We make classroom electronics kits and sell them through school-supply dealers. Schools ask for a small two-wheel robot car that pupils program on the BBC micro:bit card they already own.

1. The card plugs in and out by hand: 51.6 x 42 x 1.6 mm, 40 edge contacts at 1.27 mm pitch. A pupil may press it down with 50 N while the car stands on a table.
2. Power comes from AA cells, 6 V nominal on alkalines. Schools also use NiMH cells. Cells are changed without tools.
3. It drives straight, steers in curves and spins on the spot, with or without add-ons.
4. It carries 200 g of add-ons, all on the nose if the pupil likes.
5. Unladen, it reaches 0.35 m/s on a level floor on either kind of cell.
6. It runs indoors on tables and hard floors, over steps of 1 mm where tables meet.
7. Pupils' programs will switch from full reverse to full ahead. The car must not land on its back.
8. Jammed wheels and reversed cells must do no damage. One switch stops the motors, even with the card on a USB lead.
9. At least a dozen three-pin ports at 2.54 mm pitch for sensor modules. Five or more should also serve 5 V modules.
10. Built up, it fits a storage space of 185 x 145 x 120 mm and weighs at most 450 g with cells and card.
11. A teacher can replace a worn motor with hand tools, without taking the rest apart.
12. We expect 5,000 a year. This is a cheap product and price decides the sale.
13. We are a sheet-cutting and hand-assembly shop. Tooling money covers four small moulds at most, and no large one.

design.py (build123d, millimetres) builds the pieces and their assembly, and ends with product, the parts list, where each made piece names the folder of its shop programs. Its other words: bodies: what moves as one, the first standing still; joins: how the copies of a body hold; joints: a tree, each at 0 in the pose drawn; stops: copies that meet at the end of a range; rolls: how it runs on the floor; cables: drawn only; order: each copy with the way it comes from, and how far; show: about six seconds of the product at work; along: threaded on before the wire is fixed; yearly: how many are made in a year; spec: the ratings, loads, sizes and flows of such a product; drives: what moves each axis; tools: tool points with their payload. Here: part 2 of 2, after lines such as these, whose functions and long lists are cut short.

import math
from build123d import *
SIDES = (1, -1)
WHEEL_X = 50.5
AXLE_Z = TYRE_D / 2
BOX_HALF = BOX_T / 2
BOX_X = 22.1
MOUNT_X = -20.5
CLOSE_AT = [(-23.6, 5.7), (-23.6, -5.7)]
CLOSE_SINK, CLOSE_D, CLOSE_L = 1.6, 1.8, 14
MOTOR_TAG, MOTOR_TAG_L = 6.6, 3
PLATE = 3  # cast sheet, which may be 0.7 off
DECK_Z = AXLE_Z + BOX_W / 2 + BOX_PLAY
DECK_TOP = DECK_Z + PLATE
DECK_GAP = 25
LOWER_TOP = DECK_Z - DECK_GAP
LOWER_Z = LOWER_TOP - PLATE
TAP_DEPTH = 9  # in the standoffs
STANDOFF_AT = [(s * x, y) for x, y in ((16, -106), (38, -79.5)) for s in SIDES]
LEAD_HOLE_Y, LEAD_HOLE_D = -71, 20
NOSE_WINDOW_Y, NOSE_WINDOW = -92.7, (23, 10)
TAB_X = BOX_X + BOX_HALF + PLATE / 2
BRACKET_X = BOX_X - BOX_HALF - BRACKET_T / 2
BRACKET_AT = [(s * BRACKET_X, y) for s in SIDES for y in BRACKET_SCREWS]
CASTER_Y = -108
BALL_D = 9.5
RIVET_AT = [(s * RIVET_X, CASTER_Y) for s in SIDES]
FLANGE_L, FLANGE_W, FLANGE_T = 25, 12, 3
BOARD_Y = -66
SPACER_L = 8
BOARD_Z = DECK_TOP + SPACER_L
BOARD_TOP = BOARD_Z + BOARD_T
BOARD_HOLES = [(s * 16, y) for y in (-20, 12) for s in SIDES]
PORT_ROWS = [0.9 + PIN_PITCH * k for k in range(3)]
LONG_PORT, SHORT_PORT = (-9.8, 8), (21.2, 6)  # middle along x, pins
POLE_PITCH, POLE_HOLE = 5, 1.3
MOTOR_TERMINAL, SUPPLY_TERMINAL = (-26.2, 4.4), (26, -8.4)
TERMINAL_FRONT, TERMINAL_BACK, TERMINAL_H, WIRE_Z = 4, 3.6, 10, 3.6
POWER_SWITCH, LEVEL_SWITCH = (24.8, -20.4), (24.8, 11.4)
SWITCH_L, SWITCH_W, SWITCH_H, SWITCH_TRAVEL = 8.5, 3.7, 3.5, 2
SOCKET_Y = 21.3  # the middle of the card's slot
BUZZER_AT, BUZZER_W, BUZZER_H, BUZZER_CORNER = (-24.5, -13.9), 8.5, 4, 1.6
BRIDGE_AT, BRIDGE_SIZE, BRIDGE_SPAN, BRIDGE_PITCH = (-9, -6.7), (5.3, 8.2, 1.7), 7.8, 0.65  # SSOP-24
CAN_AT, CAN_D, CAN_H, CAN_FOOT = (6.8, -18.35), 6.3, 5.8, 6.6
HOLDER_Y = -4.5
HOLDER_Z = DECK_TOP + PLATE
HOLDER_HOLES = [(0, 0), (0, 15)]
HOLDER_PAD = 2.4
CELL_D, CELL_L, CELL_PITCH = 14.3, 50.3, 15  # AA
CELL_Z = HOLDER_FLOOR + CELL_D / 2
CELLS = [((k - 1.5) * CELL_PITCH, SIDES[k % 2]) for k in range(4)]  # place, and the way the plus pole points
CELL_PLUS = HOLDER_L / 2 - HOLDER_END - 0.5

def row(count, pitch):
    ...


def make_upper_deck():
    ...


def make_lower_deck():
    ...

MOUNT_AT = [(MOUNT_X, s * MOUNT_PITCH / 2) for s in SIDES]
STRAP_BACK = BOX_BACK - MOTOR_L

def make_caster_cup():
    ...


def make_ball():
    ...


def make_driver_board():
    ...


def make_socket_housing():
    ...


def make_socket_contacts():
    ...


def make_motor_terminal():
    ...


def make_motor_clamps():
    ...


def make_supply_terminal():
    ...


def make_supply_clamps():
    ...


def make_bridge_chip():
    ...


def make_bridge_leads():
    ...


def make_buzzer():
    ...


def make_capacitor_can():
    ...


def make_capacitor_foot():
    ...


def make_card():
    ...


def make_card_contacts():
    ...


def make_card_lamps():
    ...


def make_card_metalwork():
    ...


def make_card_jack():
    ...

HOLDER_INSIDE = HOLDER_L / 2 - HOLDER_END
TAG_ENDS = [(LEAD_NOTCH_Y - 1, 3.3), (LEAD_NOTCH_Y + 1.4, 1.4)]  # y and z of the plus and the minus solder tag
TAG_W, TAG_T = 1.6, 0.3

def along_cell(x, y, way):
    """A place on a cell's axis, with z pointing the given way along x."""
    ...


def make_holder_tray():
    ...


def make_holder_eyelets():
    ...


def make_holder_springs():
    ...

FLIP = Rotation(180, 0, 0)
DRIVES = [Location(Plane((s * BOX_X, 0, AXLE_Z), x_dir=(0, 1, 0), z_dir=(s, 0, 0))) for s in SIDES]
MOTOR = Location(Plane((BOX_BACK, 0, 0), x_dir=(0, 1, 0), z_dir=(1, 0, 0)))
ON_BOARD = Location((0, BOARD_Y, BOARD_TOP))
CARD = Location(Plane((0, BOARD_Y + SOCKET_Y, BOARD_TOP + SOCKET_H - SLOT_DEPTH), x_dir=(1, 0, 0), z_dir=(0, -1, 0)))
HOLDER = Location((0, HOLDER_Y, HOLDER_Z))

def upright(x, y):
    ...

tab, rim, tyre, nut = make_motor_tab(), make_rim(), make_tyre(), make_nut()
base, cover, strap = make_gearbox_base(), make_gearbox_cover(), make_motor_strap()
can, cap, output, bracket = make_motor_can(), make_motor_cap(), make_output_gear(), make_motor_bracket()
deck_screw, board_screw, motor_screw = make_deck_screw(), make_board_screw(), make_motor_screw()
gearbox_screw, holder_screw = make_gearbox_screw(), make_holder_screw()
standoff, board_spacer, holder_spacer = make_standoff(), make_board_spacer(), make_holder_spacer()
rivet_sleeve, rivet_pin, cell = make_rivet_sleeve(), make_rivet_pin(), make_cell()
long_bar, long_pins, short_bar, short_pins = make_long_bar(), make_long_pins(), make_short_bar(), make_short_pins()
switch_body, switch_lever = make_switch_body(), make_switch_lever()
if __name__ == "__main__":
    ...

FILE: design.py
    rivets = [Location((x, y, LOWER_Z - FLANGE_T), (0, 0, 15)) for x, y in RIVET_AT]
    long_rows = [ON_BOARD * Location((LONG_PORT[0], y)) for y in PORT_ROWS]
    short_rows = [ON_BOARD * Location((SHORT_PORT[0], y)) for y in PORT_ROWS]
    switches = [ON_BOARD * Location(at) for at in (POWER_SWITCH, LEVEL_SWITCH)]
    motor_terminal, supply_terminal = ON_BOARD * Location(MOTOR_TERMINAL, -90), ON_BOARD * Location(SUPPLY_TERMINAL, 90)
    assembly = Compound(children=[
        Location((0, 0, DECK_Z)) * make_upper_deck(),  # Upper deck-1
        Location((0, 0, LOWER_Z)) * make_lower_deck(),  # Lower deck-1
        *[Location((x, y, LOWER_TOP)) * standoff for x, y in STANDOFF_AT],  # Standoff
        *[Location((x, y, DECK_TOP)) * deck_screw for x, y in STANDOFF_AT],  # Deck screw
        *[Location((x, y, LOWER_Z)) * FLIP * deck_screw for x, y in STANDOFF_AT],  # Deck screw
        Location((0, CASTER_Y, BALL_D / 2)) * make_caster_cup(),  # Caster cup-1
        Location((0, CASTER_Y, BALL_D / 2)) * make_ball(),  # Ball-1
        *[at * rivet_sleeve for at in rivets],  # Rivet sleeve
        *[at * rivet_pin for at in rivets],  # Rivet pin
        *[at * FLIP * base for at in DRIVES],  # Gearbox base
        *[at * cover for at in DRIVES],  # Gearbox cover
        *[at * MOTOR * can for at in DRIVES],  # Motor can
        *[at * MOTOR * cap for at in DRIVES],  # Motor cap
        *[at * output for at in DRIVES],  # Output gear
        *[at * Location((x, y, BOX_HALF - CLOSE_SINK)) * gearbox_screw for at in DRIVES for x, y in CLOSE_AT],  # Gearbox screw
        *[at * strap for at in DRIVES],  # Motor strap
        *[upright(s * BRACKET_X, 0) * bracket for s in SIDES],  # Motor bracket
        *[Location((x, y, DECK_TOP)) * deck_screw for x, y in BRACKET_AT],  # Deck screw
        *[upright(s * TAB_X, MOUNT_X) * tab for s in SIDES],  # Motor tab
        *[at * Location((x, s * y, BOX_HALF + PLATE)) * motor_screw for at, s in zip(DRIVES, SIDES) for x, y in MOUNT_AT],  # Motor screw
        *[at * Location((0, 0, WHEEL_X - BOX_X)) * rim for at in DRIVES],  # Rim
        *[upright(s * WHEEL_X, 0) * tyre for s in SIDES],  # Tyre
        *[Location((x, HOLDER_Y + y, DECK_TOP)) * holder_spacer for x, y in HOLDER_HOLES],  # Holder spacer
        HOLDER * make_holder_tray(),  # Holder tray-1
        HOLDER * make_holder_eyelets(),  # Holder eyelets-1
        HOLDER * make_holder_springs(),  # Holder springs-1
        *[HOLDER * Location((x, y, HOLDER_PAD)) * holder_screw for x, y in HOLDER_HOLES],  # Holder screw
        *[Location((x, HOLDER_Y + y, DECK_Z)) * FLIP * nut for x, y in HOLDER_HOLES],  # Nut
        *[HOLDER * along_cell(way * (CELL_PLUS - CELL_L), y, way) * cell for y, way in CELLS],  # Cell
        *[Location((x, BOARD_Y + y, DECK_TOP)) * board_spacer for x, y in BOARD_HOLES],  # Board spacer
        *[Location((x, BOARD_Y + y, DECK_Z)) * FLIP * nut for x, y in BOARD_HOLES],  # Nut
        *[ON_BOARD * Location(at) * board_screw for at in BOARD_HOLES],  # Board screw
        Location((0, BOARD_Y, BOARD_Z)) * make_driver_board(),  # Driver board-1
        ON_BOARD * Location((0, SOCKET_Y)) * make_socket_housing(),  # Socket housing-1
        ON_BOARD * Location((0, SOCKET_Y)) * make_socket_contacts(),  # Socket contacts-1
        motor_terminal * make_motor_terminal(),  # Motor terminal-1
        motor_terminal * make_motor_clamps(),  # Motor clamps-1
        supply_terminal * make_supply_terminal(),  # Supply terminal-1
        supply_terminal * make_supply_clamps(),  # Supply clamps-1
        long_rows[0] * long_bar,  # Long black bar-1
        long_rows[1] * long_bar,  # Long red bar-1
        long_rows[2] * long_bar,  # Long yellow bar-1
        *[at * long_pins for at in long_rows],  # Long pins
        short_rows[0] * short_bar,  # Short black bar-1
        short_rows[1] * short_bar,  # Short red bar-1
        short_rows[2] * short_bar,  # Short blue bar-1
        *[at * short_pins for at in short_rows],  # Short pins
        *[at * switch_body for at in switches],  # Switch body
        *[at * switch_lever for at in switches],  # Switch lever
        ON_BOARD * Location(BRIDGE_AT) * make_bridge_chip(),  # Bridge chip-1
        ON_BOARD * Location(BRIDGE_AT) * make_bridge_leads(),  # Bridge leads-1
        ON_BOARD * Location(BUZZER_AT) * make_buzzer(),  # Buzzer-1
        ON_BOARD * Location(CAN_AT) * make_capacitor_can(),  # Capacitor can-1
        ON_BOARD * Location(CAN_AT) * make_capacitor_foot(),  # Capacitor foot-1
        CARD * make_card(),  # Card-1
        CARD * make_card_contacts(),  # Card contacts-1
        CARD * make_card_lamps(),  # Card lamps-1
        CARD * make_card_metalwork(),  # Card metalwork-1
        CARD * make_card_jack(),  # Card jack-1
    ])


UP, DOWN, AHEAD, ASTERN = [0, 0, 1], [0, 0, -1], [0, -1, 0], [0, 1, 0]
X_AXIS = [1, 0, 0]
HANDS = [("left", 1, 1), ("right", 2, -1)]  # name, copy number, side along x
MOTOR_NAME = "yellow TT gearmotor 48:1 with size 130 motor, strapped over its flats, single shaft, 6 V, 200 rpm, 0.08 N m and 1 A stalled"
HOLDER_NAME = "battery holder 4 x AA, 58 x 62.4 x 15, plus contacts recessed between ribs, leads, 6 V"
CARD_NAME = "BBC micro:bit controller card, 3.3 V, with accelerometer and compass"
SOCKET_NAME = "micro:bit card socket, upright, 40 ways at 1.27 mm"
SWITCH_NAME = "slide switch SPDT, 8.5 x 3.7, 2 mm travel, lever 2"
BRIDGE_NAME = "TB6612FNG dual H-bridge, SSOP-24, 15 V, 1.2 A a channel"
CAPACITOR_NAME = "aluminium electrolytic capacitor 220 uF 16 V, 6.3 x 5.8, surface mount"
RIVET_NAME = "nylon push rivet 3 mm, head 6.4, grip 5.5 to 6.5"
PORT_COLOURS = {"Long": ("black", "red", "yellow"), "Short": ("black", "red", "blue")}  # ground, supply, signal
PACK_VOLTS = 6
MOTOR_RPM, MOTOR_STALL, MOTOR_OHMS, IDLE_AMPS = 200, 0.08, 6, 0.16  # the gearmotor's ratings at 6 V; N m at its shaft
SUPPLY_OHMS, CHANNEL_OHMS = 0.7, 0.9  # fresh cells with main fuse and switch; one channel of the bridge with its fuse
PATH_OHMS = 2 * SUPPLY_OHMS + CHANNEL_OHMS  # ahead of each motor while both draw alike
WHEEL_RPM = MOTOR_RPM * (1 - IDLE_AMPS * PATH_OHMS / PACK_VOLTS)
WHEEL_RATED, WHEEL_STALL = MOTOR_STALL / 4, round(MOTOR_STALL * MOTOR_OHMS / (MOTOR_OHMS + PATH_OHMS), 3)


def made(folder, material, finish):
    return {"folder": folder, "material": material, "finish": finish}


def bought(name, material, finish, grams, **more):
    return {"bought": name, "material": material, "finish": finish, "grams": grams, **more}


def tapped(*spans):
    return [{"male": False, "d": 3, "pitch": 0.5, "from": [0, 0, a], "to": [0, 0, b]} for a, b in spans]


def header(count):
    return f"colour-coded pin strip, {count} pins at 2.54 mm, 3 A"


def terminal(poles):
    return f"KF301 screw terminal, {poles} ways at 5 mm, 300 V, 10 A"


def copies(name, *numbers):
    return [f"{name}-{n}" for n in numbers]


def put(names, way=None, travel=20):
    return {"put": names, "from": way, "travel": travel} if way else {"put": names}


def mounting_steps(hand, n, s):
    """The bracket's tenon goes up into the deck; the gearmotor slides in from the side until its peg is home; the tab hangs in its notch. The screws go in with thread lock."""
    gearmotor = [f"{piece}-{n}" for piece in ("Gearbox base", "Gearbox cover", "Motor can", "Motor cap", "Motor strap", "Output gear")]
    return [put([f"Motor bracket-{n}"], DOWN),
            put(copies("Deck screw", 2 * n + 7, 2 * n + 8), UP),
            put(gearmotor + copies("Gearbox screw", 2 * n - 1, 2 * n), [s, 0, 0], 35),
            put([f"Motor tab-{n}"], [s, 0, 0], 15),
            put(copies("Motor screw", 2 * n - 1, 2 * n), [s, 0, 0], 32)]


def lead(d, colour, *points):
    return {"d": d, "finish": colour, "through": [["frame", *[list(v) for v in p]] for p in points]}


def laid(d, colour, radius, *corners):
    """A lead that runs straight from corner to corner and rounds each with the radius."""
    corners = [Vector(corner) for corner in corners]
    points = [(corners[0], corners[1] - corners[0])]
    for a, b, c in zip(corners, corners[1:], corners[2:]):
        into, out = (b - a).normalized(), (c - b).normalized()
        half = math.radians(into.get_angle(out)) / 2
        reach, inset = radius * math.tan(half), radius * (1 / math.cos(half) - 1)
        arc = [(b - into * reach, into), (b + (out - into).normalized() * inset, into + out), (b + out * reach, out)]
        points += [point for point in arc if (point[0] - points[-1][0]).length > 0.3]
    points.append((corners[-1], corners[-1] - corners[-2]))
    return lead(d, colour, *[([round(v, 3) for v in at], [round(v, 3) for v in way.normalized()]) for at, way in points])


RED, BLACK = "#e03c48 plastic", "black plastic"
MOUTH_Z = BOARD_TOP + WIRE_Z
LEAD_BEND = 4.1
UNDER_BOARD = MOUTH_Z - 2 * LEAD_BEND  # clears the soldered pins
TAG_Y = STRAP_BACK - MOTOR_TAG_L + 0.3
HIGH_TAG, LOW_TAG = AXLE_Z + MOTOR_TAG, AXLE_Z - MOTOR_TAG
POLE_Y = [BOARD_Y + MOTOR_TERMINAL[1] + dy for dy in row(4, POLE_PITCH)]


def motor_lead(s, z, pole, colour, *way):
    """From a motor's tag, up through the deck and round the board's right edge into its pole of the terminal."""
    x, y = MOTOR_TERMINAL[0], POLE_Y[pole]
    turn = x - TERMINAL_FRONT + 0.5 - LEAD_BEND
    return laid(1.2, colour, LEAD_BEND, (s * BOX_X, TAG_Y, z), *way, (turn, y, UNDER_BOARD), (turn, y, MOUTH_Z), (x, y, MOUTH_Z))


def link(s, a, b, lift):
    """A sleeved wire along an end wall, from one cell's contact to another's."""
    x, (ya, yb), z = s * (HOLDER_INSIDE - 0.4), (HOLDER_Y + CELLS[k][0] for k in (a, b)), HOLDER_Z + CELL_Z
    return lead(0.8, BLACK, ((x, ya, z + 1.7), (0, 1, 1)), ((x, ya + 6, z + lift), ASTERN), ((x, yb - 6, z + lift), ASTERN), ((x, yb, z + 1.7), (0, 1, -1)))


PLUS_TAG, MINUS_TAG = ((HOLDER_INSIDE + TAG_T / 2, HOLDER_Y + y, HOLDER_Z + z) for y, z in TAG_ENDS)
PLUS_Y, MINUS_Y = (BOARD_Y + SUPPLY_TERMINAL[1] + dy for dy in row(2, POLE_PITCH))

product = {
    "name": "Two-wheel micro:bit robot car",
    "yearly": 5000,
    "pieces": {
        "Upper deck": made("upper_deck", "acrylic", "#dcdce0 frosted plastic"),
        "Lower deck": made("lower_deck", "acrylic", "#dcdce0 frosted plastic"),
        "Motor tab": made("motor_tab", "acrylic", "#dcdce0 frosted plastic"),
        "Motor bracket": made("motor_bracket", "aluminium 6061-T6", "aluminium"),
        "Rim": made("rim", "ABS", "#f0c828 plastic"),
        "Tyre": made("tyre", "rubber NR", "black rubber"),
        "Caster cup": made("caster_cup", "acetal (POM)", "white plastic"),
        "Driver board": made("driver_board", "FR4", "white plastic"),
        "Ball": {"bought": "BALL 9.5", "finish": "chrome"},
        "Deck screw": {"bought": "ISO7380 M3x10", "finish": "stainless steel"},
        "Board screw": {"bought": "ISO7380 M3x16", "finish": "stainless steel"},
        "Motor screw": {"bought": "ISO7380 M3x30", "finish": "stainless steel"},
        "Holder screw": {"bought": "ISO10642 M3x12"},
        "Nut": {"bought": "ISO4032 M3"},
        "Cell": {"bought": "CELL AA", "finish": "#1c1c20 paint", "grams": 23},  # alkaline; the car also runs on NiMH cells, at 4.8 V and four fifths of the speed
        "Standoff": bought("hexagon standoff M3 x 25, female-female, 5.5 across flats, nylon", "PA6", "white plastic", 0.6, threads=tapped((0, TAP_DEPTH), (DECK_GAP, DECK_GAP - TAP_DEPTH))),
        "Board spacer": bought("hexagon standoff M3 x 8, female-female, 5.5 across flats, nylon", "PA6", "white plastic", 0.18, threads=tapped((0, SPACER_L))),
        "Holder spacer": bought("round spacer M3 x 3, bore 3.2, outside 6, nylon", "PA6", "white plastic", 0.07),
        "Rivet sleeve": bought(RIVET_NAME, "PA6", "white plastic", 0.07, flexible=True),
        "Rivet pin": bought(RIVET_NAME, "PA6", "white plastic", 0.07),
        "Gearbox base": bought(MOTOR_NAME, "ABS", "#f0c828 plastic", 5.3),  # each half is weighed with its share of the gears
        "Gearbox cover": bought(MOTOR_NAME, "ABS", "#f0c828 plastic", 5.2),
        "Gearbox screw": bought(MOTOR_NAME, "steel", "zinc steel", 0.25),
        "Output gear": bought(MOTOR_NAME, "PA6", "white plastic", 0.8),
        "Motor can": bought(MOTOR_NAME, "steel", "zinc steel", 15.8),
        "Motor cap": bought(MOTOR_NAME, "PA6", "white plastic", 1.2),
        "Motor strap": bought(MOTOR_NAME, "PC", "clear", 0.4, flexible=True),
        "Holder tray": bought(HOLDER_NAME, "PP", "black plastic", 12),
        "Holder eyelets": bought(HOLDER_NAME, "brass", "brass", 1.1),
        "Holder springs": bought(HOLDER_NAME, "spring steel, nickel plated", "nickel", 0.8, flexible=True),
        "Socket housing": bought(SOCKET_NAME, "PBT-GF30", "#2c2e33 plastic", 3.6),
        "Socket contacts": bought(SOCKET_NAME, "phosphor bronze", "tin", 0.6, flexible=True),
        "Motor terminal": bought(terminal(4), "pa66", "#1f78c0 plastic", 1),
        "Motor clamps": bought(terminal(4), "brass, tinned", "tin", 2.5),
        "Supply terminal": bought(terminal(2), "pa66", "#1f78c0 plastic", 0.5),
        "Supply clamps": bought(terminal(2), "brass, tinned", "tin", 1.25),
        "Long black bar": bought(header(8), "PBT-GF30", "black plastic", 0.16),
        "Long red bar": bought(header(8), "PBT-GF30", "#e03438 plastic", 0.16),
        "Long yellow bar": bought(header(8), "PBT-GF30", "#f0b820 plastic", 0.16),
        "Long pins": bought(header(8), "brass, tinned", "tin", 0.32),
        "Short black bar": bought(header(6), "PBT-GF30", "black plastic", 0.12),
        "Short red bar": bought(header(6), "PBT-GF30", "#e03438 plastic", 0.12),
        "Short blue bar": bought(header(6), "PBT-GF30", "#1f78c0 plastic", 0.12),
        "Short pins": bought(header(6), "brass, tinned", "tin", 0.24),
        "Switch body": bought(SWITCH_NAME, "zinc steel", "blackened steel", 0.24),
        "Switch lever": bought(SWITCH_NAME, "pom", "black plastic", 0.04),
        "Bridge chip": bought(BRIDGE_NAME, "epoxy", "#303236 plastic", 0.12),
        "Bridge leads": bought(BRIDGE_NAME, "copper, tinned", "tin", 0.02),
        "Buzzer": bought("magnetic buzzer 8.5 x 8.5 x 4, 3 V, surface mount", "LCP", "#3a3d42 plastic", 0.6),
        "Capacitor can": bought(CAPACITOR_NAME, "aluminium", "aluminium", 0.28),
        "Capacitor foot": bought(CAPACITOR_NAME, "PPS", "black plastic", 0.05),
        "Card": bought(CARD_NAME, "FR4", "#22262c plastic", 7),
        "Card contacts": bought(CARD_NAME, "copper, gold plated", "gold", 0.2),
        "Card lamps": bought(CARD_NAME, "epoxy", "#eee6d8 plastic", 0.05),
        "Card metalwork": bought(CARD_NAME, "stainless steel", "stainless steel", 0.6),
        "Card jack": bought(CARD_NAME, "PA6", "#eee2d0 plastic", 0.2),
    },
    "bodies": {
        "frame": [],
        **{f"{hand} wheel": [f"{piece}-{n}" for piece in ("Output gear", "Rim", "Tyre")] for hand, n, s in HANDS},
        "ball": ["Ball-1"],
        "power lever": ["Switch lever-1"],
        "level lever": ["Switch lever-2"],
    },
    "joins": [
        *[join for hand, n, s in HANDS for join in (
            [f"Rim-{n}", f"Output gear-{n}", "press"],  # the flats carry the torque
            [f"Tyre-{n}", f"Rim-{n}", "press"])],  # stretched over the lips and held by its beads' tension
        *[[sleeve, "Lower deck-1", "snap"] for sleeve in copies("Rivet sleeve", 1, 2)],  # the pin spreads the legs above the deck
        *[[part, "Driver board-1", "solder"] for part in ("Buzzer-1", "Capacitor foot-1")],  # by pads under them, which aren't drawn
        *[[part, "Driver board-1", "solder"] for part in ["Bridge leads-1", "Socket contacts-1", "Motor clamps-1", "Supply clamps-1", *copies("Long pins", 1, 2, 3), *copies("Short pins", 1, 2, 3), *copies("Switch body", 1, 2)]],
        *[[f"{size} {colour} bar-1", f"{size} pins-{n}", "press"] for size, colours in PORT_COLOURS.items() for n, colour in enumerate(colours, 1)],
        *[[part, "Card-1", "solder"] for part in ("Card lamps-1", "Card metalwork-1", "Card jack-1")],
        ["Card-1", "Socket contacts-1", "clamp"],  # plugged in, and held by the friction of the sprung contacts
        ["Ball-1", "Caster cup-1", "snap"],  # snapped past the fingers' lips, behind which it turns freely
        *[[cell, "Holder tray-1", "snap"] for cell in copies("Cell", 1, 2, 3, 4)],
    ],
    "joints": [
        *[{"name": f"{hand} wheel", "type": "hinge", "on": "frame", "moves": f"{hand} wheel", "at": [s * (BOX_X + BOX_HALF), 0, AXLE_Z], "axis": X_AXIS} for hand, n, s in HANDS],
        {"name": "caster", "type": "ball", "on": "frame", "moves": "ball", "at": [0, CASTER_Y, BALL_D / 2], "axis": X_AXIS},
        *[{"name": name, "type": "slide", "on": "frame", "moves": f"{name} lever", "at": [x, BOARD_Y + y, BOARD_TOP + SWITCH_H], "axis": X_AXIS, "range": [0, SWITCH_TRAVEL]}
          for name, (x, y) in (("power", POWER_SWITCH), ("level", LEVEL_SWITCH))],
    ],
    "stops": [{"joint": name, "at": at, "between": [f"Switch lever-{n}", f"Switch body-{n}"]} for name, n in (("power", 1), ("level", 2)) for at in (0, SWITCH_TRAVEL)],
    "drives": [{"joint": f"{hand} wheel", "by": [f"Motor can-{n}", f"Output gear-{n}"], "rated": WHEEL_RATED, "peak": WHEEL_STALL, "speed": round(6 * WHEEL_RPM), "brake": False} for hand, n, s in HANDS],
    "rolls": {"along": AHEAD, "wheels": [[f"{hand} wheel", f"Tyre-{n}"] for hand, n, s in HANDS] + [["caster.turn", "Ball-1"]]},
    # Add-ons sit on the nose; the rating is an estimate. With all of it there, a spin on the spot asks 0.035 N m of each wheel: over rated, under peak.
    "tools": [{"on": "Upper deck-1", "at": [0, NOSE_WINDOW_Y, DECK_TOP], "payload_kg": 0.2}],
    # Supply: four AA cells in series, 6 V behind 0.6 ohm when fresh, 5 V behind 1 ohm when half used, 4.8 V as NiMH. They give 1.5 A with both motors stalled,
    # by the red and black 22 AWG leads to the two-way terminal (10 A) and a 2 A resettable fuse.
    # The slide switch is the stop: it turns off a power MOSFET in the plus rail, and with it the motors, the bridge's logic and both regulators.
    # A Schottky diode feeds the card, so a card on USB can't power any of them.
    # Motor rail: the pack's voltage, 2 A, behind a second MOSFET that blocks reversed cells but lets braking current back into them; a 9 V suppressor clamps it.
    # Logic rail: 3.3 V, 0.3 A, for the card, the bridge's logic, the buzzer and the eight ports, from a regulator that drops 0.04 V at the car's own 50 mA.
    # On half-used cells it holds 3.3 V through a start (motor rail 3.7 V) and 2.8 V through a reversal at full speed; the bridge needs 2.7 V, the card 1.8 V.
    # Six switched ports: 0.3 A, at 3.3 V or at the pack's voltage less 0.2 V, limited to 5 V. That is 4.5 V or more while the pack gives 4.7 V, and it sags
    # with the pack at a start; a module that needs a steady 5 V takes fresh alkaline cells.
    # Right motor (1 A stalled): TB6612 channel B (1.2 A), card pins 2 and 12, front pair of the four-way terminal, 26 AWG leads through the deck's right window.
    # Left motor (1 A stalled): TB6612 channel A (1.2 A), card pins 1 and 8, rear pair of the four-way terminal, 26 AWG leads through the deck's round hole.
    # Each motor has a resettable fuse of its own, which holds 0.35 A, about what rated torque takes, and trips by 0.7 A, under the 0.8 A of a jammed wheel.
    # The gearmotors are alike and the right one lies turned over: the plus tag, with the red lead, is up on the left and down on the right.
    # Red goes to A1 on the left and to B2 on the right, so that the facing gearmotors roll the same way.
    # Accelerometer, compass, buttons and lamps are on the card, which the socket feeds. There is no brake and no encoder.
    "cables": [
        lead(1.8, RED, (PLUS_TAG, X_AXIS), ((33.3, -26.6, 53.6), AHEAD), ((30.4, -36.2, 54), (-0.9, -1, 0.1)), ((23, -39.4, 56), (-1, 0, 0.4)),
             ((14, -39.4, 67), UP), ((23, -40.5, 76.8), X_AXIS), ((31.5, -47.5, 70.5), (0.3, -1, -0.9)), ((36, -60, 63), (0.2, -1, -0.3)), ((37, -71, MOUTH_Z), AHEAD),
             ((31, PLUS_Y, MOUTH_Z), (-1, 0, 0)), ((SUPPLY_TERMINAL[0], PLUS_Y, MOUTH_Z), (-1, 0, 0))),
        lead(1.6, BLACK, (MINUS_TAG, (1, -0.1, 0)), ((33.6, -25, 51.6), AHEAD), ((30, -38, 51.6), (-0.2, -1, 0)), ((31.5, -50, 53), (0.3, -1, 0.2)),
             ((35.6, -66.2, 58.8), (0, -1, 0.35)), ((30.2, MINUS_Y, MOUTH_Z), (-1, 0, 0)), ((SUPPLY_TERMINAL[0], MINUS_Y, MOUTH_Z), (-1, 0, 0))),
        motor_lead(-1, HIGH_TAG, 0, BLACK, (-BOX_X, POLE_Y[0], HIGH_TAG), (-BOX_X, POLE_Y[0], UNDER_BOARD)),
        motor_lead(-1, LOW_TAG, 1, RED, (-BOX_X, -59, LOW_TAG), (-25, -65.5, LOW_TAG), (-25, -65.5, UNDER_BOARD)),
        motor_lead(1, LOW_TAG, 2, BLACK, (BOX_X, -69, LOW_TAG), (3, LEAD_HOLE_Y, 38), (3, LEAD_HOLE_Y, UNDER_BOARD), (-24, POLE_Y[2], UNDER_BOARD)),
        motor_lead(1, HIGH_TAG, 3, RED, (BOX_X, -67, HIGH_TAG), (-2, -67, HIGH_TAG), (-2, -67, UNDER_BOARD), (-19.5, -58, UNDER_BOARD), (-26, POLE_Y[3], UNDER_BOARD)),
        link(1, 2, 3, 3.5), link(-1, 1, 2, 3.5), link(-1, 0, 3, 5.8),
    ],
    "order": [
        put(["Upper deck-1"]),
        put(copies("Board spacer", 1, 2, 3, 4), UP),
        {"group": "board", "steps": [
            put(["Driver board-1"]),
            put(["Bridge chip-1", "Bridge leads-1"], UP),
            put(["Buzzer-1"], UP),
            put(["Capacitor can-1", "Capacitor foot-1"], UP),
            put(["Socket housing-1", "Socket contacts-1"], UP),
            *[put([f"Switch body-{n}", f"Switch lever-{n}"], UP) for n in (1, 2)],
            *[put([f"{size} {colour} bar-1", f"{size} pins-{n}"], UP) for size, colours in PORT_COLOURS.items() for n, colour in enumerate(colours, 1)],
            put(["Motor terminal-1", "Motor clamps-1"], UP),
            put(["Supply terminal-1", "Supply clamps-1"], UP)]},
        put(["@board"], UP, 30),
        put(copies("Board screw", 1, 2, 3, 4), UP),
        put(copies("Nut", 3, 4, 5, 6), DOWN),
        *[step for hand in HANDS for step in mounting_steps(*hand)],
        put(copies("Holder spacer", 1, 2), UP),
        put(["Holder tray-1", "Holder eyelets-1", "Holder springs-1"], UP),
        put(copies("Holder screw", 1, 2), UP, 30),
        put(copies("Nut", 1, 2), DOWN, 30),
        {"group": "nose", "steps": [
            put(["Lower deck-1"]),
            {"group": "caster", "steps": [put(["Caster cup-1"]), put(["Ball-1"], DOWN, 12)]},
            put(["@caster"], DOWN),
            put(["Rivet sleeve-1", "Rivet pin-1"], DOWN, 25),
            put(["Rivet sleeve-2", "Rivet pin-2"], DOWN, 25),
            put(copies("Standoff", 1, 2, 3, 4), UP),
            put(copies("Deck screw", 5, 6, 7, 8), DOWN)]},
        put(["@nose"], DOWN, 30),
        put(copies("Deck screw", 1, 2, 3, 4), UP),
        *[step for hand, n, s in HANDS for step in (
            {"group": f"{hand} wheel", "steps": [put([f"Rim-{n}"]), put([f"Tyre-{n}"], [s, 0, 0], 28)]}, put([f"@{hand} wheel"], [s, 0, 0], 15))],
        put(copies("Cell", 1, 2, 3, 4), UP),
        put(["Card-1", "Card contacts-1", "Card lamps-1", "Card metalwork-1", "Card jack-1"], UP),
    ],
    "show": [
        {"move": {"power": SWITCH_TRAVEL}, "seconds": 0.5},
        {"move": {"roll": 220}, "seconds": 2.5},
        {"move": {"roll": 0}, "seconds": 2.5},
        {"move": {"power": 0}, "seconds": 0.5},
    ],
    "spec": {"grams": 365, "volts": PACK_VOLTS,
             "loads": [{"on": "Card-1", "newtons": 50, "way": DOWN}]},  # plugging the card in while the car stands
}
